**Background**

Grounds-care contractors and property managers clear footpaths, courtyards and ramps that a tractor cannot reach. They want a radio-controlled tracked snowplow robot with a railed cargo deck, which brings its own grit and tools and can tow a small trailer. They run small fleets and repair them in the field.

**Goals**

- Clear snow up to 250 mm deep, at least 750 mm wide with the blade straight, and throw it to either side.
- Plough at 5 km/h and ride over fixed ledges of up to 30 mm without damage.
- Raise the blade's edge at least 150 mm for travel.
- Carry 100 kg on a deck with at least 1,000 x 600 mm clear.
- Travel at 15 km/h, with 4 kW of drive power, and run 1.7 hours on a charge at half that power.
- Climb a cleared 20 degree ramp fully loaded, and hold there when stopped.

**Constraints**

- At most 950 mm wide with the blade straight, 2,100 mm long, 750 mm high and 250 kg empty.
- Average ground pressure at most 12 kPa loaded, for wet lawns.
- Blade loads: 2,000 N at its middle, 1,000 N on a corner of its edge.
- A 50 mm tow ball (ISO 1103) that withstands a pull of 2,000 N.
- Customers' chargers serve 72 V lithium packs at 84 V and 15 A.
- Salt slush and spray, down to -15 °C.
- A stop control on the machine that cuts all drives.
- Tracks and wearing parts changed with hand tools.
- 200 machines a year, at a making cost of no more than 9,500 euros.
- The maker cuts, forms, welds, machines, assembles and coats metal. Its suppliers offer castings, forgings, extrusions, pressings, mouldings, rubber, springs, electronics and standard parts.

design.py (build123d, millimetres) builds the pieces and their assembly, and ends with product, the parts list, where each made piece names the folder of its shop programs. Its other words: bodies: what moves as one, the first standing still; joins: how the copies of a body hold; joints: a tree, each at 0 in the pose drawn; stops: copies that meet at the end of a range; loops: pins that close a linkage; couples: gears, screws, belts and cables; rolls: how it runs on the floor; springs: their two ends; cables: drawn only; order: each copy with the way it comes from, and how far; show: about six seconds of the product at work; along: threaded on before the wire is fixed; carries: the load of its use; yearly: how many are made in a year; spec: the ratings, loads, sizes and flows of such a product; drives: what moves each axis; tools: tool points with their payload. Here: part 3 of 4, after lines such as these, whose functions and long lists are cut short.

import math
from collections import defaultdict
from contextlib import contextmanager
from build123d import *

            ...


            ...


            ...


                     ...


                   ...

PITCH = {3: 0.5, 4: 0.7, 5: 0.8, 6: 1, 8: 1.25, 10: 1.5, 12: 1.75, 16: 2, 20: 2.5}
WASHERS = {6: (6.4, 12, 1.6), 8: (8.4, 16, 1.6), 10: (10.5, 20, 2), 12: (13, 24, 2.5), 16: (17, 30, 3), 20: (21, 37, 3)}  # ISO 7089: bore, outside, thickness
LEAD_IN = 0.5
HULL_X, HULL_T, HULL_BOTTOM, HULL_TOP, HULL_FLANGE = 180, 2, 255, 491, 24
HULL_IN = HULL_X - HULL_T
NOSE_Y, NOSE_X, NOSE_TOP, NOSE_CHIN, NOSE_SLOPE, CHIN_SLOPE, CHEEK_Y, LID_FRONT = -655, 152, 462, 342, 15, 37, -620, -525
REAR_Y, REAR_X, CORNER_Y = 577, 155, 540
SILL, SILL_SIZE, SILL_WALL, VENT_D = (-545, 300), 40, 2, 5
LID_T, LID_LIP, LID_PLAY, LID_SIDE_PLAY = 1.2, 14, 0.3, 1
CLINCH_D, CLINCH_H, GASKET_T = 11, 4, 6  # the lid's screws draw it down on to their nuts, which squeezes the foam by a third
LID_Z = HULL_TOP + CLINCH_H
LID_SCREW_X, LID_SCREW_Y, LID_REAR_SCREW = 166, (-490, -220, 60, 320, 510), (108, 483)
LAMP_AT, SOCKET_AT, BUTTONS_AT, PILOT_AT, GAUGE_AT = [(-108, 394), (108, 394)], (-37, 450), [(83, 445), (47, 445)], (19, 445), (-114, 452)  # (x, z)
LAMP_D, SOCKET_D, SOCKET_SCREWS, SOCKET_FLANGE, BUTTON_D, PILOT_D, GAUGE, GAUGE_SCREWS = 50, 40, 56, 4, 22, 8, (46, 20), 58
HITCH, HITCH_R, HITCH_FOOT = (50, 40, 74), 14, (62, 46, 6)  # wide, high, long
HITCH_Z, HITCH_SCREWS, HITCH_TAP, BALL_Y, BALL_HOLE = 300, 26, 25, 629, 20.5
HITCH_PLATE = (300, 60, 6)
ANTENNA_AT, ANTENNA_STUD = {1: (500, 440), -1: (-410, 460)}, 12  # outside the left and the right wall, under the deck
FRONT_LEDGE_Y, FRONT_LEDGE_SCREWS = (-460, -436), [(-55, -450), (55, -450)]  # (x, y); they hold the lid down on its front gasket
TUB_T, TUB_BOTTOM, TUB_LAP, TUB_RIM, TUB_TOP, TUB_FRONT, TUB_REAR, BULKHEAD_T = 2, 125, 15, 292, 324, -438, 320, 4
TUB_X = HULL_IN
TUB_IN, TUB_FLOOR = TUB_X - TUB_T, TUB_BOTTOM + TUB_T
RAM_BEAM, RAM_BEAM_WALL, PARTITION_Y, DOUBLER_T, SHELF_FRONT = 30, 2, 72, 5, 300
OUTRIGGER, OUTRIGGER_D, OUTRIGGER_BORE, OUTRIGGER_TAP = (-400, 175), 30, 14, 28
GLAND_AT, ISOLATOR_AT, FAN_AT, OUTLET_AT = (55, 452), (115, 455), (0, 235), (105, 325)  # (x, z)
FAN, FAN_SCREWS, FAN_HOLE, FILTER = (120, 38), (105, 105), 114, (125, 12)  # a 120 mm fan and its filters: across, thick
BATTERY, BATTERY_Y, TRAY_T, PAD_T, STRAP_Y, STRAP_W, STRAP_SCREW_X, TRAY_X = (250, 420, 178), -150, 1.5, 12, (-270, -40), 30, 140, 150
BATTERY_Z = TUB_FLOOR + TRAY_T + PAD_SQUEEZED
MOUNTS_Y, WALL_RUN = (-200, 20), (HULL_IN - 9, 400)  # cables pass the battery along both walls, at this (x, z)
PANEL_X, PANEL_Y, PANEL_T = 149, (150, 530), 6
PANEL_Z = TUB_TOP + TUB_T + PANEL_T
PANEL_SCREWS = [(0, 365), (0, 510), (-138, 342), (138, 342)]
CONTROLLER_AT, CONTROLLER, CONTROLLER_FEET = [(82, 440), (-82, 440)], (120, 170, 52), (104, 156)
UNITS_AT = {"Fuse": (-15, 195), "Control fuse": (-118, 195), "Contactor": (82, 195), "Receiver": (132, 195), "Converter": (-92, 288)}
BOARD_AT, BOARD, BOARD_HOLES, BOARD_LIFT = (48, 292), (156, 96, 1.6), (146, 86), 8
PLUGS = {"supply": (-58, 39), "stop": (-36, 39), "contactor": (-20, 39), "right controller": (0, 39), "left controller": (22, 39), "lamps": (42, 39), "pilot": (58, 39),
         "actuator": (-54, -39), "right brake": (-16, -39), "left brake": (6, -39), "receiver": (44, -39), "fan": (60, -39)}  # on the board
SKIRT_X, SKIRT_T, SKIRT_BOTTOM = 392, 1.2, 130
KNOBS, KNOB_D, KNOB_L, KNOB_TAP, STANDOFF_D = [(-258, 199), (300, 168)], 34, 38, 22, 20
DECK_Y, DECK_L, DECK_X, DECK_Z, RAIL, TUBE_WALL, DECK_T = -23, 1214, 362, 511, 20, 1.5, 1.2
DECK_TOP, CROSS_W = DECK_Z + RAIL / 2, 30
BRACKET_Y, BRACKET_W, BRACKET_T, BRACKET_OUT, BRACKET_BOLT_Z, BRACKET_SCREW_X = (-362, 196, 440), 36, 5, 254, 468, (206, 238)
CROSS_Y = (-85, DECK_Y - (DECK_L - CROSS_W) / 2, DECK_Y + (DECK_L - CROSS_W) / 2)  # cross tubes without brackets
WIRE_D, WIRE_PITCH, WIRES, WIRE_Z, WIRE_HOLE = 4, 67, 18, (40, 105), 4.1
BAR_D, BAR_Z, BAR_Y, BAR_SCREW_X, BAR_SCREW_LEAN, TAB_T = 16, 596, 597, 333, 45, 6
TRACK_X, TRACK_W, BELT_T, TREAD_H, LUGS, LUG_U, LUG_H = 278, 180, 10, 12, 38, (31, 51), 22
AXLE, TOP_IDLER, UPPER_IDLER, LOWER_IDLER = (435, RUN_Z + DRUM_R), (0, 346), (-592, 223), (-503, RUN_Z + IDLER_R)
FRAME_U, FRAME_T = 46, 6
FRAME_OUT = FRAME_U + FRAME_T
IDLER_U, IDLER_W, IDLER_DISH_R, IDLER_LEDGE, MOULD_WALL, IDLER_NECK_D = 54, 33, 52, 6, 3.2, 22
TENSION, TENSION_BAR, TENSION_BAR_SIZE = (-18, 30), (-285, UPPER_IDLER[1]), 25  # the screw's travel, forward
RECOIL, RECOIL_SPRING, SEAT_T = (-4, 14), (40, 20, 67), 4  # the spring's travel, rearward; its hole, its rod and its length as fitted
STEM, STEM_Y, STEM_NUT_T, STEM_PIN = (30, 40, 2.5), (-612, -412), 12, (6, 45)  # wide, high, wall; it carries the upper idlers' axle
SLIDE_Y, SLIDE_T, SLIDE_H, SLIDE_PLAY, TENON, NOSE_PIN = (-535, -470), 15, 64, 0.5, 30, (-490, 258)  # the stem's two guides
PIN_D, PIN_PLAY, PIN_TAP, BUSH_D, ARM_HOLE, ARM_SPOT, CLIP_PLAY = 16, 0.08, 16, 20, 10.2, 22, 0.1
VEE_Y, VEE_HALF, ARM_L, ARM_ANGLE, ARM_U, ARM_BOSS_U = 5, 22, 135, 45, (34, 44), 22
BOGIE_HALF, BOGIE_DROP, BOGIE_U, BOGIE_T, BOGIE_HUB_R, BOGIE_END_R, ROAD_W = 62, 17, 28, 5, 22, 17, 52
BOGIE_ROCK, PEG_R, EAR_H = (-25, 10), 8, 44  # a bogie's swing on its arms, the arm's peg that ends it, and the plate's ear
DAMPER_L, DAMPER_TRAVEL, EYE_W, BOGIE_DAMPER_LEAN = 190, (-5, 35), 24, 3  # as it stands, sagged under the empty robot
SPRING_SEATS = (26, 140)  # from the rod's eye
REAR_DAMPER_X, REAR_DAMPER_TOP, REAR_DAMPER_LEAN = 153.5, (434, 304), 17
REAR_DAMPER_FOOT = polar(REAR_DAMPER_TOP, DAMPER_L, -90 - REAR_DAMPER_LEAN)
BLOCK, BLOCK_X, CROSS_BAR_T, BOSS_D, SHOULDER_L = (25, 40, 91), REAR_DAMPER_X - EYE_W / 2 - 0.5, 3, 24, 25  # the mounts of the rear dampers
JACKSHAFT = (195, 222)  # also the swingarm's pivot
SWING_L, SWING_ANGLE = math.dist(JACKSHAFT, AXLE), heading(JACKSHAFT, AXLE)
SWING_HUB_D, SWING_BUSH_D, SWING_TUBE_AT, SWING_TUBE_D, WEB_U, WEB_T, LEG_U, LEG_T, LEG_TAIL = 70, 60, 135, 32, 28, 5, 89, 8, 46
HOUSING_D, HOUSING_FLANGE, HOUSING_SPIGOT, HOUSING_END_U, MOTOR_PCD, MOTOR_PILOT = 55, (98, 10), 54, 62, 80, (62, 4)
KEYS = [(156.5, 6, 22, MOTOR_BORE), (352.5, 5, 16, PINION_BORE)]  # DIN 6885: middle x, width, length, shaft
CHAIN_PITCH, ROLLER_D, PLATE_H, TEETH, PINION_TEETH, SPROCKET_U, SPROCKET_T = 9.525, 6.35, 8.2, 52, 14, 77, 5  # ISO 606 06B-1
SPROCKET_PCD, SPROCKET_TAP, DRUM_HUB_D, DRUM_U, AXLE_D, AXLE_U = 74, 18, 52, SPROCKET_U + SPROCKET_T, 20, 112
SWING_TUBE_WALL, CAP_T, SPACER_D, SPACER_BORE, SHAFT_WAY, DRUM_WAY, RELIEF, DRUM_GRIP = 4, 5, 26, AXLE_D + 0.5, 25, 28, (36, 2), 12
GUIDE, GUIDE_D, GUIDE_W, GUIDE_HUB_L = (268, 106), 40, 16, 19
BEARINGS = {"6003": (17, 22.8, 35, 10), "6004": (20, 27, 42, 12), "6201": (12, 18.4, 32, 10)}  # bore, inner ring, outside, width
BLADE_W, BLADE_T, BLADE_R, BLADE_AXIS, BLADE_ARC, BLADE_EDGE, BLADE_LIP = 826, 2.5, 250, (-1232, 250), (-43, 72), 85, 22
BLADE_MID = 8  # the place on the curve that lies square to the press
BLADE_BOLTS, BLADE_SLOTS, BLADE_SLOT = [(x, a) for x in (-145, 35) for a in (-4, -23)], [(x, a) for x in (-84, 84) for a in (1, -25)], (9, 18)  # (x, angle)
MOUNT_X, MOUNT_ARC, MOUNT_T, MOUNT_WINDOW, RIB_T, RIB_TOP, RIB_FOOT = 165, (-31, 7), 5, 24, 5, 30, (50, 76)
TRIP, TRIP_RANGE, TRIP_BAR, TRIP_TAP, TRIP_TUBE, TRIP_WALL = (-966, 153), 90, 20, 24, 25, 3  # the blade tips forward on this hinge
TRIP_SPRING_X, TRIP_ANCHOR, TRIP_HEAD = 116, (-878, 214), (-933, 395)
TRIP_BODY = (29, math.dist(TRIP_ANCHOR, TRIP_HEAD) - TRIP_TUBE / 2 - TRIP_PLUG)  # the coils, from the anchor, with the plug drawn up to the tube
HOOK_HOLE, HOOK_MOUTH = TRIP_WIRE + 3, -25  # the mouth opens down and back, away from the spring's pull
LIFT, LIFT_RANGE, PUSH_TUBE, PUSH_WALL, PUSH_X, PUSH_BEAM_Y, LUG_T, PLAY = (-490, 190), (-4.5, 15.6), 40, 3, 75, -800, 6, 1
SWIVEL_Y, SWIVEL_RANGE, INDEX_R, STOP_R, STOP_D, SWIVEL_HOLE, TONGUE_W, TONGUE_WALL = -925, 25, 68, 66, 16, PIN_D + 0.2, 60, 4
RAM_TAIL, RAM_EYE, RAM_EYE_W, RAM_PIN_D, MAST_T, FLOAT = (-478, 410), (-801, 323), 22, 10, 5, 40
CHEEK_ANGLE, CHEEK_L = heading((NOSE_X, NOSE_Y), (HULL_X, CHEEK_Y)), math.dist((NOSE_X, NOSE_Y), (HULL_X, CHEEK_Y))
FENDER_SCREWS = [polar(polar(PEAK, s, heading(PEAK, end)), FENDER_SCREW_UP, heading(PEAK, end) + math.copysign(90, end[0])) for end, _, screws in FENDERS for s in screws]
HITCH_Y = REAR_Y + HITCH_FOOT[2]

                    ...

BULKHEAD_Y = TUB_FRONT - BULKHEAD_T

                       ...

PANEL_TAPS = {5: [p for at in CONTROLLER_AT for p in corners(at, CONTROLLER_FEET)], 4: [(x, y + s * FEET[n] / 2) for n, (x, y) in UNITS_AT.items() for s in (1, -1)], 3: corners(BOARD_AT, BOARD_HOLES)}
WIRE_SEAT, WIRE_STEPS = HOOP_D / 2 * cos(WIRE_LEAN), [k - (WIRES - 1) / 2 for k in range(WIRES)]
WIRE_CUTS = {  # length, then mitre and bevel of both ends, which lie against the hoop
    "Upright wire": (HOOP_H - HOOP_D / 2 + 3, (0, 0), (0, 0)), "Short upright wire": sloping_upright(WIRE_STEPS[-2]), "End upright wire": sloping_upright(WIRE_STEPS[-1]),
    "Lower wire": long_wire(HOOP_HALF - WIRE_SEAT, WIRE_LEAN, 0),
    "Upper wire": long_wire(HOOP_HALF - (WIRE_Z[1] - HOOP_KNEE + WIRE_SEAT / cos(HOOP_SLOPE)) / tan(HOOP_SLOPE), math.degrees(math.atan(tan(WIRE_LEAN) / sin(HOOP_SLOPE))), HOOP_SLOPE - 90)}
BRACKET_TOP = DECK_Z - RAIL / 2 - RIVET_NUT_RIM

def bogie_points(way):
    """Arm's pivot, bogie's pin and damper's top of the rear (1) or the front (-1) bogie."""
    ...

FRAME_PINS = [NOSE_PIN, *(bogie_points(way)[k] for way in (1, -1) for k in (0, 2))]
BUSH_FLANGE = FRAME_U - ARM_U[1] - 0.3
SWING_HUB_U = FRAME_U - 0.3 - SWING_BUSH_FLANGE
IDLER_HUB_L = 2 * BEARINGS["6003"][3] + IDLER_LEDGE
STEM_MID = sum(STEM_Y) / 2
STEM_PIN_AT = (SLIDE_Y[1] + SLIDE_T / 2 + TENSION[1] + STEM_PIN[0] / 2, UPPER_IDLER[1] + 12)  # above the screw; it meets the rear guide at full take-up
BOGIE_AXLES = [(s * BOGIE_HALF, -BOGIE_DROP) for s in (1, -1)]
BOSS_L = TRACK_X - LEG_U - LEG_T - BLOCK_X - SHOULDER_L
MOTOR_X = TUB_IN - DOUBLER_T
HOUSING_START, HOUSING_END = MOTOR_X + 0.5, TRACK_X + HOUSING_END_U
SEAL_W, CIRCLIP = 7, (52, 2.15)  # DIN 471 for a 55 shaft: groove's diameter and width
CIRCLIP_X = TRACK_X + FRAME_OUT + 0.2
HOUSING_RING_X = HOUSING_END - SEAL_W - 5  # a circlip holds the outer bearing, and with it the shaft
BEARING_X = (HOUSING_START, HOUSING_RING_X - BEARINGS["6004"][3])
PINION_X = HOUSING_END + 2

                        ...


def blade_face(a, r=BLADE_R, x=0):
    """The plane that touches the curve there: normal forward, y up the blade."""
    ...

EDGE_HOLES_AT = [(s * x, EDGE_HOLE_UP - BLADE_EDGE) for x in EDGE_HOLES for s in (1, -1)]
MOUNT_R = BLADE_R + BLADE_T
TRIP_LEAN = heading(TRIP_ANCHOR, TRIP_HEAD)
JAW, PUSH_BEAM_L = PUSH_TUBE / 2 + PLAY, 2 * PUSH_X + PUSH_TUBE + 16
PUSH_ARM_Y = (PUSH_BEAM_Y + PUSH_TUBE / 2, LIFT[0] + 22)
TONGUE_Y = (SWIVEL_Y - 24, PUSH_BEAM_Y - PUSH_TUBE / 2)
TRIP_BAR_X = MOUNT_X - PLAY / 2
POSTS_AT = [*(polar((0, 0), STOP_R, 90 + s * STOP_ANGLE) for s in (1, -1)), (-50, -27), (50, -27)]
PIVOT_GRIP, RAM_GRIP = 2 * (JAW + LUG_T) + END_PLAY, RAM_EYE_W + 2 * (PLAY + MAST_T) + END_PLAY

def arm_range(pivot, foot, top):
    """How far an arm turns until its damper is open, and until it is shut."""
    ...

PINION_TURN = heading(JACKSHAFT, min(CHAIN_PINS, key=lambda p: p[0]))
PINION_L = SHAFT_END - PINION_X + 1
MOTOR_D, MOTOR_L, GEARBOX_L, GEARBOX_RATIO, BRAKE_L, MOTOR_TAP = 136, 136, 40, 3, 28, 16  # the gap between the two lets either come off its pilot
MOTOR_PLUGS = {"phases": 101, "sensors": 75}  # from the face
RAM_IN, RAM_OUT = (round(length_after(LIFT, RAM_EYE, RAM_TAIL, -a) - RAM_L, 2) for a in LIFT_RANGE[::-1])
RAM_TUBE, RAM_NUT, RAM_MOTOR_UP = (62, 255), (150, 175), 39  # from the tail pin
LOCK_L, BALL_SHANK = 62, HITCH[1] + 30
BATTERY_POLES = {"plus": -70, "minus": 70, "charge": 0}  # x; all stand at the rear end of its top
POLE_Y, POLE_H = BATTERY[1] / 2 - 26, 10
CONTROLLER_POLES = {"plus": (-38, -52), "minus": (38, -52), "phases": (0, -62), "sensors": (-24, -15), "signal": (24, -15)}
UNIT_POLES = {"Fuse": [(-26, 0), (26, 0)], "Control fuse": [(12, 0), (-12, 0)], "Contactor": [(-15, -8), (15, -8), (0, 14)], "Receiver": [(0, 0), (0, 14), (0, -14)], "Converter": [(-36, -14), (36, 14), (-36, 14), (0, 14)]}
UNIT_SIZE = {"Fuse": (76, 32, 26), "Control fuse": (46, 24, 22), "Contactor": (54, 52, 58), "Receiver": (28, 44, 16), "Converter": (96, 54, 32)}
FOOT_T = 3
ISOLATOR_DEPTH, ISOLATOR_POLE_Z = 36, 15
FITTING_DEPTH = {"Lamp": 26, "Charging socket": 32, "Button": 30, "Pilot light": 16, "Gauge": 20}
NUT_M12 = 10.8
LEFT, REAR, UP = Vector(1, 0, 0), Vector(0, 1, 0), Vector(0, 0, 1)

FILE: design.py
SIDES = {1: "left", -1: "right"}
PLACES, BODIES = defaultdict(list), defaultdict(list, frame=[])
ORDER, JOINS, JOINTS, STOPS, LOOPS, COUPLES, SPRINGS, DRIVES = ([] for _ in range(8))
BENCH = [ORDER]


def numbers(v): return [round(n, 4) + 0.0 for n in v]
def at(point, z=UP, x=None): return Plane(origin=point, x_dir=x, z_dir=z).location
def side_on(x, point=(0, 0), way=1, turn=0): return at((x, *point), LEFT * way, (0, cos(turn), sin(turn)))
def flat_on(x0, x1, point=(0, 0), turn=0): return side_on(min(x0, x1), point, 1, turn)


def copy(piece, place, body="frame"):
    PLACES[piece].append(place)
    BODIES[body].append(f"{piece}-{len(PLACES[piece])}")
    return BODIES[body][-1]


def step(copies, way, travel, then=()):
    route = {"path": [numbers(move) for move in (Vector(way) * travel, *then)]} if then else {"from": numbers(way), "travel": travel}
    BENCH[-1].append({"put": copies, **(route if BENCH[-1] else {})})
    return copies


def put(piece, places, way=None, travel=40, body="frame", then=()):
    """Copies of a piece. They come from way, or else along their own +Z, as a screw or a nut does; then is the rest of their way out."""
    lots, names = defaultdict(list), []
    for place in places if isinstance(places, list) else [places]:
        names.append(copy(piece, place, body))
        lots[tuple(numbers(way or Plane(place).z_dir))].append(names[-1])
    for direction, lot in lots.items():
        step(lot, direction, travel, then)
    return names if isinstance(places, list) else names[0]


@contextmanager
def aside(name, way, travel):
    """What is put inside this block is built on the bench, and then goes on as one."""
    BENCH.append([])
    yield
    steps = BENCH.pop()
    BENCH[-1].append({"group": name, "steps": steps})
    step(["@" + name], way, travel)


def join(kind, these, those):
    JOINS.extend([a, b, kind] for a in ([these] if isinstance(these, str) else these) for b in ([those] if isinstance(those, str) else those))


def joint(name, on, point, axis=LEFT, kind="hinge", **more):
    """Each joint is named after the body that it moves."""
    JOINTS.append({"name": name, "type": kind, "on": on, "moves": name, "at": numbers(point), "axis": numbers(axis), **more})


def stops(name, ends, between):
    STOPS.extend({"joint": name, "at": end, "between": between} for end in ends)


def bearing(size, place, inner_body, outer_body, way=None):
    return step([copy(f"Bearing {size} inner", place, inner_body), copy(f"Bearing {size} outer", place, outer_body)], way or Plane(place).z_dir, 40)


def clinch(sheet, places):
    join("press", put("Clinch nut M6", places, travel=10), sheet)

def fit_hull():
    """Tub and hull are MIG-welded into one box, with unbroken seams; it is powder coated yellow, and its tub black."""
    tub = put("Tub", Pos(0, 0, TUB_BOTTOM))
    bulkhead = put("Bulkhead", at((0, TUB_FRONT, 0), -REAR, LEFT))
    partition, end = put("Partition", at((0, PARTITION_Y, 0), -REAR, LEFT), UP, 220), put("Tub end", at((0, TUB_REAR + TUB_T, 0), -REAR, LEFT), REAR)
    join("weld", tub, [bulkhead, partition, end, put("Outrigger", side_on(0, OUTRIGGER), travel=480)])
    join("weld", put("Doubler", [flat_on(s * TUB_IN, s * MOTOR_X) for s in SIDES], UP, 220), [tub, partition, end])
    beam = put("Ram beam", side_on(0, (TUB_FRONT + RAM_BEAM / 2, RAM_TAIL[1])), UP, 120)
    join("weld", bulkhead, put("Ram rib", [flat_on(s * (RAM_EYE_W / 2 + PLAY), s * (RAM_EYE_W / 2 + PLAY + MAST_T), RAM_TAIL) for s in SIDES], -REAR))
    join("weld", bulkhead, put("Lift lug", [flat_on(s * PUSH_X + k * JAW, s * PUSH_X + k * (JAW + LUG_T), LIFT) for s in SIDES for k in SIDES], -REAR))
    clinch(tub, [at((s * STRAP_SCREW_X, y, TUB_BOTTOM), -UP) for s in SIDES for y in STRAP_Y])
    shelf = put("Shelf", Pos(0, 0, TUB_TOP))
    clinch(shelf, [at((*p, TUB_TOP), -UP) for p in PANEL_SCREWS])
    bars = put("Cross bar", [at((0, REAR_DAMPER_TOP[0] + k * BLOCK[2] / 2, REAR_DAMPER_TOP[1]), REAR * k, LEFT) for k in SIDES], -UP, 60)
    join("weld", shelf, [end, *bars])
    join("weld", bars, put("Damper block", [at((s * (BLOCK_X - BLOCK[0] / 2), *REAR_DAMPER_TOP), REAR, LEFT) for s in SIDES], -UP, 60))
    walls = {}
    for s, side in SIDES.items():
        with aside(f"{side} wall", LEFT * s, 40):
            walls[s] = put(f"{side.title()} hull side", side_on(s * HULL_X, way=-s, turn=90 + 90 * s))
            clinch(walls[s], [side_on(s * HULL_IN, p, -s) for p in FENDER_SCREWS] + [Pos(s * LID_SCREW_X, y, HULL_TOP) for y in LID_SCREW_Y])
    with aside("rear wall", REAR, 40):
        rear = put("Rear wall", at((0, REAR_Y, 0), -REAR, LEFT))
        clinch(rear, [at((s * LID_REAR_SCREW[0], REAR_Y - HULL_T, LID_REAR_SCREW[1]), -REAR) for s in SIDES])
    with aside("front ledge", UP, 40):
        ledges = [put("Front ledge", Pos(0, 0, HULL_TOP - HULL_T))]
        clinch(ledges[0], [Pos(*p, HULL_TOP) for p in FRONT_LEDGE_SCREWS])
    ledges.append(put("Rear ledge", Pos(0, 0, HULL_TOP - HULL_T)))
    join("weld", list(walls.values()), [tub, bulkhead, end, beam, shelf, rear, *ledges, *bars, put("Sill", side_on(0, SILL), -UP, 80)])
    join("weld", bulkhead, [beam, ledges[0]])
    join("weld", rear, [shelf, ledges[1]])
    join("weld", put("Hitch plate", at((0, REAR_Y - HULL_T, HITCH_Z), -REAR, LEFT), -UP, 80), [rear, shelf])
    nose = put("Nose", at((0, NOSE_Y, 0), REAR, -LEFT), -REAR, 160)
    join("weld", nose, list(walls.values()))
    for s, wall in walls.items():
        along, outward = Vector(s * cos(CHEEK_ANGLE), sin(CHEEK_ANGLE), 0), Vector(s * sin(CHEEK_ANGLE), -cos(CHEEK_ANGLE), 0)
        join("weld", put("Cheek", at(Vector(s * NOSE_X, NOSE_Y, 0) - outward * HULL_T * (s > 0), outward * s, along), outward), [nose, wall])
    for s, wall in walls.items():
        join("glue", wall, put("Cable mount", [at((s * HULL_IN, y, WALL_RUN[1]), -LEFT * s, UP) for y in MOUNTS_Y], travel=50, then=[UP * 120]))


def fit_vents():
    """The fan blows filtered air over the motors and out into the nose; its pressure keeps spray out of the drains."""
    def on_wall(y, points, way): return [at((x, y, z), REAR * way, -LEFT * way) for x, z in points]
    put("Vent filter", on_wall(TUB_REAR + TUB_T, [FAN_AT], 1), travel=10, then=[-UP * 200])
    put("Fan", on_wall(TUB_REAR, [FAN_AT], -1), travel=40, then=[UP * 340])
    put("Cap screw M4x50", on_wall(TUB_REAR - FAN[1], corners(FAN_AT, FAN_SCREWS), -1), travel=60, then=[UP * 340])
    put("Vent filter", on_wall(BULKHEAD_Y, [OUTLET_AT], -1), travel=20, then=[-LEFT * 22, UP * 250])
    put("Cap screw M4x12", on_wall(TUB_FRONT, corners(OUTLET_AT, FAN_SCREWS), 1), travel=120, then=[-LEFT * 20, UP * 240])


def fit_motor(s):
    """Gearmotor inside the tub's wall, jackshaft housing outside it; four screws draw them together, metal to metal on liquid gasket."""
    spindle_of, rotor, out, wide = f"{SIDES[s]} jackshaft", f"{SIDES[s]} motor", LEFT * s, BEARINGS["6004"][3]
    still, turning = side_on(0, JACKSHAFT, s), side_on(0, JACKSHAFT, s, PINION_TURN)
    face, keyed = side_on(s * MOTOR_X, JACKSHAFT, -s), side_on(s * MOTOR_X, JACKSHAFT, -s, PINION_TURN)
    motor, _, core, carrier = step([copy("Motor", face), copy("Motor brake", face), copy("Motor rotor", face, rotor), copy("Motor carrier", keyed, spindle_of)], -out, 8, [UP * 160, -out * 60, UP * 200])
    with aside(f"{SIDES[s]} housing", out, 80):
        housing = put("Jackshaft housing", still)
        inboard = bearing("6004", turning * Pos(0, 0, BEARING_X[0]), spindle_of, "frame", -out)
        spindle = put("Jackshaft", turning, travel=240, body=spindle_of)
        outboard = bearing("6004", turning * Pos(0, 0, BEARING_X[1]), spindle_of, "frame")
        put("Circlip 42", still * Pos(0, 0, HOUSING_RING_X + CLIP_PLAY / 2))
        join("press", spindle, [inboard[0], outboard[0]])
        join("press", housing, [inboard[1], outboard[1], put("Shaft seal", still * Pos(0, 0, HOUSING_END - SEAL_W - LEAD_IN))])
        for (x, w, length, d), name in zip(KEYS, ("Motor key", "Pinion key")):
            put(name, turning * at((keyway_floor(w, d), 0, x), LEFT, UP), travel=15, body=spindle_of)
    put("Cap screw M8x30", [side_on(s * (TUB_X + HOUSING_FLANGE[1]), p, s) for p in motor_screws()])
    joint(spindle_of, "frame", (s * TRACK_X, *JACKSHAFT))
    joint(rotor, "frame", (s * (MOTOR_X - MOTOR_L / 2), *JACKSHAFT))
    COUPLES.append({"follows": rotor, "drive": spindle_of, "ratio": GEARBOX_RATIO, "between": [core, carrier], "unit": True})
    # 5.5 N m rated up to 3,500 rpm, 10 N m peak, 7,000 rpm with the field weakened; through 3 : 1 at 97 % and 52 : 14 at 96 %
    DRIVES.append({"joint": f"{SIDES[s]} drive", "by": [motor, core], "rated": 57, "peak": 103, "speed": 3770, "brake": True})


def fit_battery():
    tray = put("Battery tray", Pos(0, BATTERY_Y, TUB_FLOOR), travel=380)
    join("glue", tray, put("Battery pad", [Pos(0, y, TUB_FLOOR + TRAY_T) for y in STRAP_Y], travel=380))
    put("Battery", Pos(0, BATTERY_Y, BATTERY_Z), travel=380)
    put("Battery strap", [at((0, y, BATTERY_Z + BATTERY[2] + TRAY_T), -UP, LEFT) for y in STRAP_Y], UP, 380)
    put("Bolt M6x10", [at((s * STRAP_SCREW_X, y, TUB_FLOOR + 2 * TRAY_T)) for s in SIDES for y in STRAP_Y], travel=380)


def fit_brackets():
    """The bolts through the walls are set with sealant."""
    put("Deck bracket", [at((s * HULL_X, y, BRACKET_BOLT_Z), LEFT * s, REAR * s) for s in SIDES for y in BRACKET_Y])
    put("Washer M10", [side_on(s * (HULL_X + BRACKET_T), (y, BRACKET_BOLT_Z), s) for s in SIDES for y in BRACKET_Y])
    put("Bolt M10x25", [side_on(s * (HULL_X + BRACKET_T + 2), (y, BRACKET_BOLT_Z), s) for s in SIDES for y in BRACKET_Y])
    put("Lock nut M10", [side_on(s * HULL_IN, (y, BRACKET_BOLT_Z), -s) for s in SIDES for y in BRACKET_Y])
    with aside("hitch", REAR, 40):
        join("weld", put("Hitch foot", at((0, REAR_Y, HITCH_Z), REAR, -LEFT)), put("Hitch block", at((0, HITCH_Y, HITCH_Z), REAR, -LEFT)))
    put("Cap screw M10x35", [at((s * HITCH_SCREWS / 2, REAR_Y - HULL_T - HITCH_PLATE[2], HITCH_Z), -REAR) for s in SIDES], travel=45)
    put("Tow ball", Pos(0, BALL_Y, HITCH_Z + HITCH[1] / 2), travel=80)
    put("Washer M20", at((0, BALL_Y, HITCH_Z - HITCH[1] / 2), -UP))
    put("Lock nut M20", at((0, BALL_Y, HITCH_Z - HITCH[1] / 2 - 3), -UP))


def fit_electrics():
    with aside("electrics", UP, 220):
        put("Electrics plate", Pos(0, 0, PANEL_Z - PANEL_T))
        put("Motor controller", [Pos(*p, PANEL_Z) for p in CONTROLLER_AT])
        put("Cap screw M5x8", [Pos(*p, PANEL_Z + FOOT_T) for p in PANEL_TAPS[5]], travel=60)
        for name, p in UNITS_AT.items():
            put(name, Pos(*p, PANEL_Z))
        put("Cap screw M4x8", [Pos(*p, PANEL_Z + FOOT_T) for p in PANEL_TAPS[4]], travel=70)
        put("Board spacer", [Pos(*p, PANEL_Z) for p in PANEL_TAPS[3]])
        put("Control board", Pos(*BOARD_AT, PANEL_Z + BOARD_LIFT))
        put("Cap screw M3x6", [Pos(*p, PANEL_Z + BOARD_LIFT + BOARD[2]) for p in PANEL_TAPS[3]])
    put("Cap screw M6x12", [Pos(*p, PANEL_Z) for p in PANEL_SCREWS], travel=70)
    def outside(p): return at((p[0], REAR_Y, p[1]), REAR, -LEFT)
    def inside(p): return at((p[0], REAR_Y - HULL_T, p[1]), -REAR, LEFT)
    for p in LAMP_AT:
        step([copy("Lamp", outside(p)), copy("Lamp lens", outside(p))], REAR, 40)
    put("Lamp nut", [inside(p) for p in LAMP_AT], travel=25)
    put("Charging socket", outside(SOCKET_AT))
    ears = [(SOCKET_AT[0] + s * SOCKET_SCREWS / 2, SOCKET_AT[1]) for s in SIDES]
    put("Button screw M4x12", [outside(p) * Pos(0, 0, SOCKET_FLANGE) for p in ears])
    put("Lock nut M4", [inside(p) for p in ears])
    for name, nut_name, p in (("Power button", "Button nut", BUTTONS_AT[0]), ("Stop button", "Button nut", BUTTONS_AT[1]), ("Pilot light", "Pilot nut", PILOT_AT)):
        put(name, outside(p))
        put(nut_name, inside(p))
    put("Battery gauge", outside(GAUGE_AT), -REAR)
    put("Button screw M3x8", [outside((GAUGE_AT[0] + s * GAUGE_SCREWS / 2, GAUGE_AT[1])) for s in SIDES])
    put("Isolator", at((ISOLATOR_AT[0], TUB_FRONT, ISOLATOR_AT[1]), -REAR, LEFT), REAR, 80, then=[UP * 180])
    put("Button nut", at((ISOLATOR_AT[0], BULKHEAD_Y, ISOLATOR_AT[1]), -REAR), travel=45)
    put("Cable gland", at((GLAND_AT[0], BULKHEAD_Y, GLAND_AT[1]), -REAR), travel=30)
    put("Antenna", [side_on(s * HULL_X, p, s) for s, p in ANTENNA_AT.items()], travel=20)
    put("Antenna nut", [side_on(s * HULL_IN, p, -s) for s, p in ANTENNA_AT.items()], travel=40, then=[UP * 80])


def damper(name, x, rod_end, cylinder_end, *route):
    """A coil-over damper; each of its ends is a body and the place of the eye on it. Gives its cylinder and its rod."""
    (rod_on, rod_eye), (cylinder_on, cylinder_eye) = rod_end, cylinder_end
    along = Vector(0, cylinder_eye[0] - rod_eye[0], cylinder_eye[1] - rod_eye[1]).normalized()
    place, rod = at((x, *rod_eye), along, LEFT), name + " rod"
    parts = step([copy("Damper", place, name), copy("Damper rod", place, rod), copy("Damper spring", place, name)], *route)
    joint(name, cylinder_on, (x, *cylinder_eye))
    joint(rod, name, (x, *rod_eye), along, "slide", range=list(DAMPER_TRAVEL))
    stops(rod, DAMPER_TRAVEL, parts[:2])
    LOOPS.append({"between": [rod, rod_on], "at": [x, *rod_eye], "axis": numbers(LEFT)})
    SPRINGS.append({"copy": parts[2], **{end: [body, numbers(Vector(x, *rod_eye) + along * seat)] for end, body, seat in zip(("from", "to"), (rod, name), SPRING_SEATS)}})
    return parts[:2]


def fit_bogie(s, way):
    """Two road wheels on a rocker, its two arms and its damper. Gives the wheels, by joint."""
    name, (pivot, pin, top), out, x = f"{SIDES[s]} {'rear' if way > 0 else 'front'}", bogie_points(way), LEFT * s, s * TRACK_X
    arm, rocker, wheels, inner = name + " arm", name + " bogie", {}, ROAD_W / 2 - BEARINGS["6201"][3]
    def u(offset, point, turn=0): return side_on(x + s * offset, point, s * math.copysign(1, offset), turn)
    def cheek(k):
        with aside(f"{rocker} cheek {k}", out, 80):
            plate = put("Bogie plate", flat_on(x + s * k * BOGIE_U, x + s * k * (BOGIE_U + BOGIE_T), pin), body=rocker)
            join("press", plate, put("Bogie bush", u(k * (EYE_W / 2 + 0.3), pin), -out * k, body=rocker))
        return plate
    joint(arm, "frame", (x, *pivot), LEFT * way, range=arm_range(*bogie_points(1)))
    joint(rocker, arm, (x, *pin), LEFT * way, range=list(BOGIE_ROCK), after={arm: 12})  # it rocks at any height of the arm, as far as the belt gives
    axles = [(pin[0] + dy, pin[1] + dz) for dy, dz in BOGIE_AXLES]
    with aside(rocker, out, 140):
        cheek(-1)
        for k, p in enumerate(axles, 1):
            wheel = f"{name} wheel {k}"
            with aside(wheel, out, 80):
                wheels[wheel] = put("Road wheel", side_on(x, p, s), body=wheel)
                first = bearing("6201", u(-inner, p), rocker, wheel)
                axle = put("Road axle", side_on(x, p, s), travel=100, body=rocker)
                second = bearing("6201", u(inner, p), rocker, wheel)
                join("press", wheels[wheel], [first[1], second[1]])
                join("press", axle, [first[0], second[0]])
                put("Wheel spacer", [u(k * ROAD_W / 2, p) for k in SIDES], body=rocker)
            joint(wheel, rocker, (x, *p))
        put("Bogie pin", side_on(x, pin, s), travel=130, body=arm)
        stops(arm, arm_range(*bogie_points(1)), damper(name + " damper", x, ("frame", top), (arm, pin), out, 70))  # cylinder down, so that the wheels rock clear of the spring's seat
        outer_cheek = cheek(1)
        put("Lock nut M10", [u(k * (BOGIE_U + BOGIE_T), p) for k in SIDES for p in axles], body=rocker)
        put("Washer M10", [u(k * ARM_U[0], pin) for k in SIDES], body=arm)
        for k in SIDES:
            with aside(f"{arm} {k}", out * k, 60):
                lever = put("Bogie arm", side_on(x + s * k * sum(ARM_U) / 2, pivot, -s * k, heading(pivot, pin)), body=arm)
                join("press", lever, put("Arm bush", side_on(x + s * k * (ARM_U[1] + BUSH_FLANGE), pivot, -s * k), out * k, body=arm))
            if k > 0:
                stops(rocker, BOGIE_ROCK, [outer_cheek, lever])
        put("Washer M10", [u(k * ARM_U[1], pin) for k in SIDES], body=arm)
        put("Lock nut M10", [u(k * (ARM_U[1] + WASHERS[10][2]), pin) for k in SIDES], body=arm)
    return wheels


def fit_tensioner(s):
    """The upper idlers' axle stands on a rectangular stem in two guides. A screw sets it, and a spring under the screw's collar lets it give. Gives the axle."""
    side, out, x, z = SIDES[s], LEFT * s, s * TRACK_X, UPPER_IDLER[1]
    slider, turning, recoil = f"{side} tension", f"{side} tension screw", f"{side} recoil"
    def ahead(y): return at((x, y, z), -REAR, LEFT)
    face = TENSION_BAR[0] - TENSION_BAR_SIZE / 2
    seat, tail = face - RECOIL_SPRING[2], face + TENSION_BAR_SIZE - RECOIL[0]
    with aside(f"{side} tensioner", out, 100):
        with aside(slider, -REAR, 20):
            stem = put("Tension stem", ahead(STEM_MID), body=slider)
            axle, plug = put("Tension axle", side_on(x, UPPER_IDLER, s), travel=120, body=slider), put("Tension nut", ahead(STEM_Y[1]), REAR, body=slider)
            join("weld", stem, [axle, plug])
        guides = [put("Stem guide", ahead(y + SLIDE_T / 2), REAR, 160) for y in SLIDE_Y]
        pin = put("Stem pin", side_on(x, STEM_PIN_AT, s), travel=50, body=slider)
        join("press", stem, pin)
        with aside(turning, REAR, 70):
            bar = put("Tension bar", side_on(x, TENSION_BAR, s))
            spring, guide = put("Recoil spring", ahead(face), travel=20, body=recoil), put("Spring guide", at((x, seat - SEAT_T, z), REAR), -REAR, 110, recoil)
            collar = put("Washer M12", at((x, tail, z), REAR), body=turning)
            rod = put("Bolt M12x200", at((x, tail + WASHERS[12][2], z), REAR), travel=210, body=turning)  # a nylon patch on its thread keeps the setting
            for nuts in (0, NUT_M12):  # jammed together, they are the screw's thrust collar
                put("Nut M12", ahead(seat - SEAT_T - nuts), travel=110, body=turning)
    joint(recoil, "frame", (x, seat, z), REAR, "slide", range=list(RECOIL))
    joint(turning, recoil, (x, seat, z), -REAR, range=[-end * 360 / PITCH[12] for end in TENSION[::-1]])
    joint(slider, recoil, (x, *UPPER_IDLER), -REAR, "slide", range=list(TENSION))
    stops(recoil, RECOIL[:1], [collar, bar])
    stops(recoil, RECOIL[1:], [guide, bar])
    stops(slider, TENSION[1:], [pin, guides[1]])
    SPRINGS.append({"copy": spring, "from": ["frame", [x, face, z]], "to": [recoil, [x, seat, z]]})
    COUPLES.append({"follows": slider, "drive": turning, "ratio": -PITCH[12] / 360, "between": [plug, rod]})
    return axle


def fit_track_unit(s):
    """Built outward on the jackshaft housing, with the hull on trestles."""
    side, out, x, wide = SIDES[s], LEFT * s, s * TRACK_X, BEARINGS["6004"][3]
    swing, slider, drive, roller, spindle, wheels = f"{side} swingarm", f"{side} tension", f"{side} drive", f"{side} chain roller", f"{side} jackshaft", {}
    def u(offset, point, way=0, turn=0): return side_on(x + s * offset, point, s * (way or math.copysign(1, offset)), turn)
    def plate(u0, u1, point=(0, 0), turn=0): return flat_on(x + s * u0, x + s * u1, point, turn)
    def frame_bolts(k):
        put("Washer M8", [u(k * FRAME_OUT, p) for p in FRAME_PINS + [TENSION_BAR]])
        put("Bolt M8x20", [u(k * (FRAME_OUT + WASHERS[8][2]), p) for p in FRAME_PINS + [TENSION_BAR]])
    def idlers(k, which):
        ledge = IDLER_U + BEARINGS["6003"][3]
        for name, p, on in (("top", TOP_IDLER, "frame"), ("upper", UPPER_IDLER, slider), ("lower", LOWER_IDLER, "frame")):
            wheel = f"{side} {name} {which} idler"
            with aside(wheel, out * k, 40):
                wheels[wheel] = put("Idler", u(k * IDLER_U, p), body=wheel)
                first = bearing("6003", u(k * IDLER_U, p), on, wheel, -out * k)
                put("Idler spacer", u(k * ledge, p), body=on)
                join("press", wheels[wheel], [first[1], bearing("6003", u(k * (ledge + IDLER_LEDGE), p), on, wheel)[1]])
            joint(wheel, on, (x + s * k * (IDLER_U + IDLER_HUB_L / 2), *p))
            put("Thick washer M8", u(k * (IDLER_U + IDLER_HUB_L), p), body=on)
            put("Button screw M8x20", u(k * (IDLER_U + IDLER_HUB_L + 4), p), body=on)
    tops = [bogie_points(way)[2] for way in SIDES]
    swings, strut = arm_range(JACKSHAFT, REAR_DAMPER_FOOT, REAR_DAMPER_TOP), Vector(0, sin(REAR_DAMPER_LEAN), cos(REAR_DAMPER_LEAN))
    joint(swing, "frame", (x, *JACKSHAFT), range=swings)
    stops(swing, swings, damper(f"{side} swingarm damper", s * REAR_DAMPER_X, (swing, REAR_DAMPER_FOOT), ("frame", REAR_DAMPER_TOP), -strut, 80))
    put("Shoulder screw", side_on(s * BLOCK_X, REAR_DAMPER_TOP, s), travel=60)
    with aside(f"{side} track frame", out, 200):
        inner_plate = put("Frame plate", plate(-FRAME_OUT, -FRAME_U))
        stops(slider, TENSION[:1], [fit_tensioner(s), inner_plate])
        put("Frame pin", [u(0, p) for p in FRAME_PINS])
        put("Idler axle", [u(0, p) for p in (TOP_IDLER, LOWER_IDLER)])
        frame_bolts(-1)
        idlers(-1, "inner")
    put("Damper spacer", [u(-FRAME_U, p, 1) for p in tops], travel=100)
    for way in SIDES:
        wheels |= fit_bogie(s, way)
    put("Damper spacer", [u(FRAME_U, p, -1) for p in tops], out)
    put("Frame spacer", u(-FRAME_U, OUTRIGGER, 1))
    with aside(swing, out, 220):
        hub = put("Swingarm hub", u(-SWING_HUB_U, JACKSHAFT, 1), body=swing)
        webs = [put("Swingarm web", plate(k * WEB_U, k * (WEB_U + WEB_T), JACKSHAFT, SWING_ANGLE), out * k, body=swing) for k in SIDES]
        tube = put("Swingarm tube", u(0, polar(JACKSHAFT, SWING_TUBE_AT, SWING_ANGLE)), travel=200, body=swing)
        join("weld", webs, [hub, tube])
        legs = {k: put("Swingarm leg", plate(k * LEG_U, k * (LEG_U + LEG_T), JACKSHAFT, SWING_ANGLE), out * k, body=swing) for k in SIDES}
        join("weld", tube, list(legs.values()))
        join("weld", legs[-1], put("Damper boss", u(-LEG_U - LEG_T, REAR_DAMPER_FOOT), body=swing))
        join("press", hub, [put("Swingarm bush", u(k * (FRAME_U - 0.3), JACKSHAFT, -k), out * k, body=swing) for k in SIDES])
        put("Bolt M12x45", u(LEG_U + LEG_T, GUIDE), travel=55, body=swing)
        wheel_of_chain, _ = step([copy("Chain roller", u(LEG_U, GUIDE, -1), roller), copy("Chain roller hub", u(LEG_U, GUIDE, -1), swing)], -out, 45)
        put("Lock nut M12", u(LEG_U - GUIDE_HUB_L, GUIDE, -1), travel=25, body=swing)
    with aside(f"{side} outer plate", out, 80):
        put("Frame plate", plate(FRAME_U, FRAME_OUT))
        put("Skirt standoff", u(FRAME_OUT, KNOBS[0]), out)
        put("Bolt M8x20", u(FRAME_U, KNOBS[0], -1), travel=25)
    frame_bolts(1)
    put("Washer M16", u(FRAME_OUT, OUTRIGGER))
    put("Bolt M16x130", u(FRAME_OUT + WASHERS[16][2], OUTRIGGER), travel=150)
    put("Circlip 55", side_on(s * CIRCLIP_X, JACKSHAFT, s))

    along = Vector(0, cos(SWING_ANGLE), sin(SWING_ANGLE))
    with aside(drive, along, 140):
        drum = put("Drive wheel", u(0, AXLE), body=drive)
        first = bearing("6004", u(wide - DRUM_U, AXLE), swing, drive)
        put("Bearing spacer", u(wide - DRUM_U, AXLE, 1), travel=170, body=swing)
        join("press", drum, [first[1], bearing("6004", u(DRUM_U - wide, AXLE), swing, drive)[1]])
        sprocket = put("Wheel sprocket", u(SPROCKET_U, AXLE), body=drive)
        put("Button screw M8x20", [u(DRUM_U, polar(AXLE, SPROCKET_PCD / 2, 45 + 90 * k)) for k in range(4)], body=drive)
        put("Rear axle", u(0, AXLE, 1, SWING_ANGLE), travel=230, body=swing)
        put("Axle spacer", [u(k * DRUM_U, AXLE) for k in SIDES], body=swing)
    def tail(k, back): return at((x + k * (LEG_U + LEG_T / 2), *polar(AXLE, LEG_TAIL + back, SWING_ANGLE)), along, along.cross(LEFT))
    for piece, back in (("Adjuster stud", 18), ("Adjuster cap", 0), ("Washer M6", CAP_T), ("Lock nut M6", CAP_T + WASHERS[6][2])):
        put(piece, [tail(k, back) for k in SIDES], travel=75, body=swing)
    put("Washer M20", [u(k * (LEG_U + LEG_T), AXLE) for k in SIDES], body=swing)
    put("Axle nut", [u(k * (LEG_U + LEG_T + WASHERS[20][2]), AXLE) for k in SIDES], body=swing)

    # The endless track goes on before the outer idlers, the chain and the rear damper's lower screw. With the swingarm hanging 15 degrees low and the tensioner screwed back it has
    # 65 mm of slack; its lugs need 59 to pass the drive wheel. The chain is closed by its joining link. Both run round, but are drawn still
    track = copy("Track", side_on(x))
    ORDER.append({"put": [track], "in_place": "wound"})
    idlers(1, "outer")
    put("Shoulder screw", u(-LEG_U - LEG_T - BOSS_L, REAR_DAMPER_FOOT), travel=60, body=swing)
    pinion = put("Pinion", side_on(s * PINION_X, JACKSHAFT, s, PINION_TURN), body=spindle)
    put("Large washer M6", side_on(s * (PINION_X + PINION_L), JACKSHAFT, s), body=spindle)
    put("Cap screw M6x20", side_on(s * (PINION_X + PINION_L + 2), JACKSHAFT, s), body=spindle)
    chain = copy("Chain", side_on(x + s * (SPROCKET_U + SPROCKET_T / 2)), swing)
    ORDER.append({"put": [chain], "in_place": "threaded"})
    joint(drive, swing, (x, *AXLE))
    joint(roller, swing, (x + s * SPROCKET_U, *GUIDE))
    COUPLES.extend({"follows": name, "drive": drive, "between": [wheel, sprocket], "belt": chain} for name, wheel in ((spindle, pinion), (roller, wheel_of_chain)))
    COUPLES.extend({"follows": name, "drive": drive, "between": [wheel, drum], "belt": track} for name, wheel in wheels.items())


BLADE = at((0, *BLADE_AXIS), (0, -cos(BLADE_MID), -sin(BLADE_MID)), LEFT)
RAM = at((0, *RAM_TAIL), (0, RAM_EYE[0] - RAM_TAIL[0], RAM_EYE[1] - RAM_TAIL[1]), LEFT)


def pinned(pin, clip, grip, place, body):
    head = put(pin, place, -Plane(place).z_dir, grip + 12, body)
    put(clip, place * Pos(0, 0, grip + CLIP_PLAY / 2), -Plane(place).x_dir, 25, body)
    return head


def fit_push_frame():
    z, lift, angle, floats, taut = LIFT[1], "blade lift", "blade angle", "blade float", {"blade float.slide": 0}
    case, _, rod = step([copy("Actuator", RAM, "actuator"), copy("Actuator motor", RAM, "actuator"), copy("Actuator rod", RAM, "actuator rod")], Plane(RAM).z_dir, 260)
    pinned("Ram pin", "E-clip 8", RAM_GRIP, side_on(RAM_EYE_W / 2 + PLAY + MAST_T, RAM_TAIL, -1), "frame")
    with aside("push frame", -REAR, 260):
        beam = put("Push beam", side_on(0, (PUSH_BEAM_Y, z)), body=lift)
        arms = put("Push arm", [at((s * PUSH_X, sum(PUSH_ARM_Y) / 2, z), REAR, UP) for s in SIDES], body=lift)
        tongue = put("Tongue", at((0, sum(TONGUE_Y) / 2, z), REAR, LEFT), -REAR, body=lift)
        masts = put("Mast", [flat_on(s * (RAM_EYE_W / 2 + PLAY), s * (RAM_EYE_W / 2 + PLAY + MAST_T), RAM_EYE) for s in SIDES], UP, body=lift)
        join("weld", beam, [*arms, tongue, *masts])
        join("weld", tongue, masts)
    for s in SIDES:
        pinned("Pivot pin", "E-clip 12", PIVOT_GRIP, side_on(s * (PUSH_X + JAW + LUG_T), LIFT, -s), "frame")
    slot_pin = pinned("Ram pin", "E-clip 8", RAM_GRIP, side_on(RAM_EYE_W / 2 + PLAY + MAST_T, RAM_EYE, -1), floats)
    with aside("swivel", -REAR, 160):
        lower = put("Lower index plate", Pos(0, SWIVEL_Y, z - JAW - LUG_T), body=angle)
        bar = put("Trip bar", side_on(0, TRIP), -UP, body=angle)
        join("weld", lower, bar)
        join("weld", [lower, bar], put("Spring hook", [side_on(s * TRIP_SPRING_X - LUG_T / 2, TRIP_ANCHOR) for s in SIDES], REAR, 95, angle))
        posts = put("Stop post", [Pos(x, SWIVEL_Y + y, z) for x, y in POSTS_AT], travel=65, body=angle)
        upper = put("Upper index plate", Pos(0, SWIVEL_Y, z + JAW), body=angle)
        join("weld", [lower, upper], posts)
    pinned("Pivot pin", "E-clip 12", PIVOT_GRIP, at((0, SWIVEL_Y, z + JAW + LUG_T), -UP, -REAR), lift)
    lock = put("Lock pin", Pos(0, SWIVEL_Y + INDEX_R, z + JAW + LUG_T), travel=LOCK_L + 2, body="lock pin")
    joint(lift, "frame", (0, *LIFT), -LEFT, range=list(LIFT_RANGE), after=taut)
    joint("actuator", "frame", (0, *RAM_TAIL))
    joint("actuator rod", "actuator", (0, *RAM_EYE), Plane(RAM).z_dir, "slide", range=[RAM_IN, RAM_OUT], after=taut)
    # The blade's weight keeps the slot's end on the pin; the pin runs forward in it as the ground lifts the blade
    joint(floats, lift, (0, *RAM_EYE), Plane(RAM).z_dir, "turn-slide", about=numbers(LEFT), range={"slide": [0, FLOAT], "turn": [-10, 10]}, after={lift: 10}, holds_by=[slot_pin, masts[0]])
    joint("lock pin", lift, (0, SWIVEL_Y + INDEX_R, z), UP, "slide", range=[0, LOCK_L + 2], loose=True)  # its balls hold it in until the button is pressed
    joint(angle, lift, (0, SWIVEL_Y, z), UP, range=[-SWIVEL_RANGE, SWIVEL_RANGE], after={"lock pin": LOCK_L + 2}, holds_by=[lock, upper])
    stops("actuator rod", (RAM_IN, RAM_OUT), [rod, case])
    stops(floats + ".slide", (0, FLOAT), [slot_pin, masts[0]])
    for end, post in zip((-SWIVEL_RANGE, SWIVEL_RANGE), posts):
        stops(angle, [end], [post, tongue])
    LOOPS.append({"between": ["actuator rod", floats], "at": [0, *RAM_EYE], "axis": numbers(LEFT)})
    # 2 kN at 15 mm/s on a lever of 0.2 m at the least; it has no brake, but a screw that locks itself
    DRIVES.append({"joint": lift, "by": [case, rod], "rated": 400, "peak": 400, "speed": 4, "brake": True})
    return upper, lower

def fit_blade(upper, lower):
    """Two springs hold it against the upper index plate with 145 N m. About 1 kN at the edge tips it forward, until it slides on its top lip and lifts the edge over what it has met."""
    trip, angle, pull = "blade trip", "blade angle", Vector(0, cos(TRIP_LEAN), sin(TRIP_LEAN))
    for s in SIDES:
        place = at((s * TRIP_SPRING_X, *TRIP_ANCHOR), pull, LEFT)
        spring, _ = step([copy("Trip spring", place, trip), copy("Trip spring plug", place, trip)], (0, cos(HOOK_MOUTH), sin(HOOK_MOUTH)), 18, [REAR * 30, UP * 60])
        SPRINGS.append({"copy": spring, "from": [angle, numbers(place.position)], "to": [trip, numbers(place.position + pull * TRIP_BODY[1])]})
    with aside("blade", -REAR, 160):
        mount = put("Blade mount", BLADE, body=trip)
        sides = [put("Blade rib", flat_on(s * MOUNT_X, s * (MOUNT_X + RIB_T)), LEFT * s, body=trip) for s in SIDES]
        join("weld", sides, [mount, put("Spring tube", side_on(0, TRIP_HEAD, turn=TRIP_LEAN), REAR, body=trip)])
        with aside("blade skin", (0, -cos(BLADE_ARC[0]), -sin(BLADE_ARC[0])), 100):
            skin = put("Blade", BLADE, body=trip)
            join("weld", skin, put("Edge channel", BLADE * blade_face(BLADE_ARC[0], MOUNT_R).location * Pos(0, EDGE_HOLES_AT[0][1]) * Rot(0, 180, 0), body=trip))
        seat = math.sqrt(BLADE_R ** 2 - 18 ** 2)
        for piece, r, flip in (("Blade washer", seat, 0), ("Button screw M10x25", seat - 3, 0), ("Lock nut M10", MOUNT_R + MOUNT_T, 180)):
            put(piece, [BLADE * blade_face(a, r, x).location * Rot(flip, 0, 0) for x, a in BLADE_BOLTS], travel=28, body=trip)
    for piece, x in (("Trip bush", 0), ("Washer M12", RIB_T + PLAY), ("Bolt M12x30", RIB_T + PLAY + WASHERS[12][2])):
        put(piece, [side_on(s * (TRIP_BAR_X + x), TRIP, s) for s in SIDES], body=angle)
    for piece, up in (("Washer M10", 0), ("Bolt M10x70", WASHERS[10][2])):  # the bolt draws the spring out, and clamps its plug to the tube at 15 N m
        put(piece, [at(Vector(s * TRIP_SPRING_X, *TRIP_HEAD) + pull * (TRIP_TUBE / 2 + up), pull) for s in SIDES], travel=80, body=trip)
    joint(trip, angle, (0, *TRIP), range=[0, TRIP_RANGE], after={"blade lift": 7, "blade float.slide": 0})  # it climbs on its edge, and lifts the push frame in the float
    stops(trip, [0], [mount, upper])
    stops(trip, [TRIP_RANGE], [sides[0], lower])


def fit_lid():
    """The foam is drawn as it is cut, and so reaches into what squeezes it."""
    put("Lid gasket", [at((0, 0, (HULL_TOP + LID_Z - s * GASKET_T) / 2), UP * s, LEFT * s) for s in SIDES], UP)
    with aside("lid", UP, 40):
        lid = put("Lid", at((0, 0, LID_Z + LID_T), -UP, -LEFT))
        join("glue", lid, [put(name, at((0, 0, LID_Z), -UP, -LEFT)) for name in ("Bulkhead gasket", "Rear gasket")])
    on_top = [(s * LID_SCREW_X, y) for s in SIDES for y in LID_SCREW_Y] + FRONT_LEDGE_SCREWS
    put("Button screw M6x10", [Pos(*p, LID_Z + LID_T) for p in on_top] + [at((s * LID_REAR_SCREW[0], REAR_Y + LID_PLAY + LID_T, LID_REAR_SCREW[1]), REAR) for s in SIDES])


def fit_skirts():
    for s, side in SIDES.items():
        with aside(f"{side} skirt", LEFT * s, 240):
            put(f"{side.title()} skirt", side_on(s * SKIRT_X, way=-s, turn=90 + 90 * s))
            put("Bolt M8x20", side_on(s * (SKIRT_X - SKIRT_T), KNOBS[1], -s))
            put("Knob", side_on(s * SKIRT_X, KNOBS[1], s))
        put("Button screw M6x10", [side_on(s * (HULL_X + SKIRT_T), p, s) for p in FENDER_SCREWS], travel=25)
        put("Knob", side_on(s * SKIRT_X, KNOBS[0], s))


def fit_deck():
    """Tubes, sheet and wires are MIG-welded; the whole is powder coated yellow."""
    def on_bar(s, k, out):
        lean = Vector(0, k * sin(BAR_SCREW_LEAN), cos(BAR_SCREW_LEAN))
        return at(Vector(s * BAR_SCREW_X, DECK_Y + k * BAR_Y, BAR_Z) + lean * out, lean, LEFT * s)
    def uprights(name, s, steps):
        return put(name, [at((s * DECK_X, DECK_Y + k * WIRE_PITCH, DECK_TOP + WIRE_CUTS[name][0] / 2), UP, REAR * (-1 if k > 0 else 1)) for k in steps], LEFT * s)
    with aside("deck", UP, 60):
        rails = [put("Deck rail", at((DECK_X, DECK_Y, DECK_Z), REAR, LEFT))]
        bearers, crosses = put("Bearer tube", [side_on(0, (y, DECK_Z)) for y in BRACKET_Y], -LEFT), put("Cross tube", [side_on(0, (y, DECK_Z)) for y in CROSS_Y], -LEFT)
        rails.append(put("Deck rail", at((-DECK_X, DECK_Y, DECK_Z), REAR, LEFT), -LEFT))
        join("weld", rails, bearers + crosses)
        join("weld", put("Deck sheet", Pos(0, DECK_Y, DECK_TOP)), bearers + crosses)
        for k, tube in zip((-1, 1), crosses[1:]):
            join("weld", tube, put("Bumper", at((0, DECK_Y + k * DECK_L / 2, DECK_Z), UP, LEFT * k), REAR * k))
        for s, rail in zip(SIDES, rails):
            standing = uprights("Upright wire", s, WIRE_STEPS[2:-2])
            hoop = put("Hoop", side_on(s * DECK_X, (DECK_Y, DECK_TOP)), UP)
            join("weld", hoop, [rail, *put("Bar tab", [on_bar(s, k, -BAR_D / 2 - TAB_T) for k in SIDES], -LEFT * s)])
            for name, z in zip(("Lower wire", "Upper wire"), WIRE_Z):
                join("weld", hoop, put(name, at((s * (DECK_X - WIRE_D), DECK_Y, DECK_TOP + z), REAR * s, -LEFT * s), -LEFT * s))
            for name, k in (("Short upright wire", 1), ("End upright wire", 0)):
                standing += uprights(name, s, (WIRE_STEPS[k], -WIRE_STEPS[k]))
            join("weld", [rail, hoop], standing)
        for y, tube in zip(BRACKET_Y, bearers):
            join("crimp", tube, put("Rivet nut M6", [at((s * x, y, DECK_Z - RAIL / 2), -UP) for s in SIDES for x in BRACKET_SCREW_X]))
    for s in SIDES:
        for piece, down in (("Bracket washer", 0), ("Bolt M6x20", WASHERS[6][2])):
            put(piece, [at((s * x, y, BRACKET_TOP - BRACKET_T - down), -UP) for x in BRACKET_SCREW_X for y in BRACKET_Y], travel=24, then=[LEFT * s * 240])
    put("End bar", [side_on(0, (DECK_Y + k * BAR_Y, BAR_Z), turn=-k * BAR_SCREW_LEAN) for k in SIDES], UP)
    put("Cap screw M6x25", [on_bar(s, k, BAR_D / 2) for s in SIDES for k in SIDES])


def lay_out():
    fit_hull()
    fit_vents()
    for s in SIDES:
        fit_motor(s)
    fit_battery()
    fit_brackets()
    fit_electrics()
    for s in SIDES:
        fit_track_unit(s)
    fit_blade(*fit_push_frame())
    fit_lid()
    fit_deck()
    fit_skirts()


lay_out()

# ======================================================================== wiring


def lead(d, colour, *points):
    """A cable along straight runs, bent at a little over three diameters."""
    p, through = [Vector(q) for q in points], []
    for a, b, c in zip(p, p[1:], p[2:]):
        come, go = (b - a).normalized(), (c - b).normalized()
        back = 3.1 * d * tan(come.get_angle(go) / 2)
        through += [(b - come * back, come), (b + go * back, go)]
    through = [(p[0], (p[1] - p[0]).normalized()), *through, (p[-1], (p[-1] - p[-2]).normalized())]
    return {"d": d, "finish": colour + " rubber", "through": [["frame", numbers(q), numbers(way)] for q, way in through]}


def arch(d, colour, a, b, z): return lead(d, colour, a, (*a[:2], z), (*b[:2], z), b)
def pole(unit, k): return (UNITS_AT[unit][0] + UNIT_POLES[unit][k][0], UNITS_AT[unit][1] + UNIT_POLES[unit][k][1], PANEL_Z + UNIT_SIZE[unit][2] + POLE_H)
def cell(name): return (BATTERY_POLES[name], BATTERY_Y + POLE_Y, BATTERY_Z + BATTERY[2] + POLE_H)
def plug(name): return (BOARD_AT[0] + PLUGS[name][0], BOARD_AT[1] + PLUGS[name][1], PANEL_Z + BOARD_LIFT + BOARD[2])
def controller(s, name): return (s * CONTROLLER_AT[0][0] + CONTROLLER_POLES[name][0], CONTROLLER_AT[0][1] + CONTROLLER_POLES[name][1], PANEL_Z + CONTROLLER[2] - 14 + POLE_H)
def motor_plug(s, name): return (s * (MOTOR_X - MOTOR_PLUGS[name]), JACKSHAFT[0] - MOTOR_D / 2 - 18, JACKSHAFT[1] + 24)
def from_rear(d, colour, kind, p, b): return lead(d, colour, (p[0], REAR_Y - FITTING_DEPTH[kind], p[1]), (p[0], 480, p[1]), (*b[:2], p[1]), b)


def brake_lead(s):
    x, b = s * (MOTOR_X - MOTOR_L - BRAKE_L / 2), plug(f"{SIDES[s]} brake")
    return lead(4, "black", (x, JACKSHAFT[0], JACKSHAFT[1] + 46), (x, JACKSHAFT[0], 305), (x, 130, 305), (x, 130, 398), (*b[:2], 398), b)


def along_wall(s, k):
    """From the rear to the front through a wall's mounts, as their upper (1) or lower (-1) cable."""
    return [(s * WALL_RUN[0], y, WALL_RUN[1] + 5 * k) for y in (MOUNTS_Y[1] + 50, MOUNTS_Y[0] - 40)]


def to_isolator(k, a, z):
    x, level, face = ISOLATOR_AT[0], ISOLATOR_AT[1] + k * ISOLATOR_POLE_Z, TUB_FRONT + ISOLATOR_DEPTH + POLE_H
    return lead(9, "red", a, (*a[:2], z), *along_wall(1, k), (x, face + 50, level), (x, face, level))


def actuator_lead():
    a, (x, z) = plug("actuator"), GLAND_AT
    cable = lead(6, "black", a, (*a[:2], z), (-130, 150, z), *along_wall(-1, 1), (-140, -385, z), (x, -385, z), (x, BULKHEAD_Y - 30, z))
    cable["through"].append(["actuator", numbers((RAM * Pos(22, RAM_MOTOR_UP / 2, RAM_TUBE[0] - 19)).position), [-1, 0, 0]])
    return cable


def antenna_leads():
    (rear, low), (front, high), a, b, stud_x = ANTENNA_AT[1], ANTENNA_AT[-1], pole("Receiver", 1), pole("Receiver", 2), HULL_X - 10
    return [lead(3, "black", a, (*a[:2], low), (145, rear, low), (stud_x, rear, low)),
            lead(3, "black", b, (*b[:2], 385), (b[0], 90, 385), (-140, 90, 385), *along_wall(-1, -1), (-145, front + 40, high), (-145, front, high), (-stud_x, front, high))]


def fan_lead():
    x, y, top, b = FAN_AT[0] + 36, TUB_REAR - FAN[1] + 8, FAN_AT[1] + FAN[0] / 2, plug("fan")
    return lead(3, "black", (x, y, top), (x, y, top + 18), (x, 135, top + 18), (x, 135, 412), (*b[:2], 412), b)


def harness():
    return [arch(9, "red", cell("plus"), pole("Fuse", 0), 408), to_isolator(1, pole("Fuse", 1), 452), to_isolator(-1, pole("Contactor", 0), 440),
            *(arch(9, "red", pole("Contactor", 1), controller(s, "plus"), 462 + 6 * s) for s in SIDES),
            *(arch(9, "black", cell("minus"), controller(s, "minus"), 479) for s in SIDES),
            *(arch(12, "orange", motor_plug(s, "phases"), controller(s, "phases"), 424) for s in SIDES),
            *(arch(6, "grey", motor_plug(s, "sensors"), controller(s, "sensors"), 438) for s in SIDES),
            *(arch(5, "grey", plug(f"{side} controller"), controller(s, "signal"), 404) for s, side in SIDES.items()),
            *(brake_lead(s) for s in SIDES),
            arch(4, "red", pole("Contactor", 0), pole("Control fuse", 0), 470), arch(4, "red", pole("Control fuse", 1), pole("Converter", 0), 396), arch(4, "black", cell("minus"), pole("Converter", 2), 402),
            arch(6, "red", pole("Converter", 1), plug("supply"), 398), arch(4, "black", plug("contactor"), pole("Contactor", 2), 415),
            arch(4, "grey", plug("receiver"), pole("Receiver", 0), 385), actuator_lead(), fan_lead(), *antenna_leads(),
            *(from_rear(4, "black", "Lamp", p, plug("lamps")) for p in LAMP_AT),
            from_rear(4, "black", "Button", BUTTONS_AT[0], pole("Converter", 3)), from_rear(4, "red", "Button", BUTTONS_AT[1], plug("stop")),
            from_rear(3, "black", "Pilot light", PILOT_AT, plug("pilot")), from_rear(4, "black", "Gauge", GAUGE_AT, pole("Converter", 0)),
            from_rear(8, "orange", "Charging socket", SOCKET_AT, cell("charge"))]


# ======================================================================== bill of materials

YELLOW, BLACK, GLOSS, ZINC = "#f2b20f paint", "#1b1b1d paint", "#12151d paint", "zinc steel"
S235, S355, DC01, C45, FREE, POM = "mild steel S235", "structural steel S355", "steel DC01", "steel C45", "free-cutting steel 11SMnPb30", "acetal (POM)"
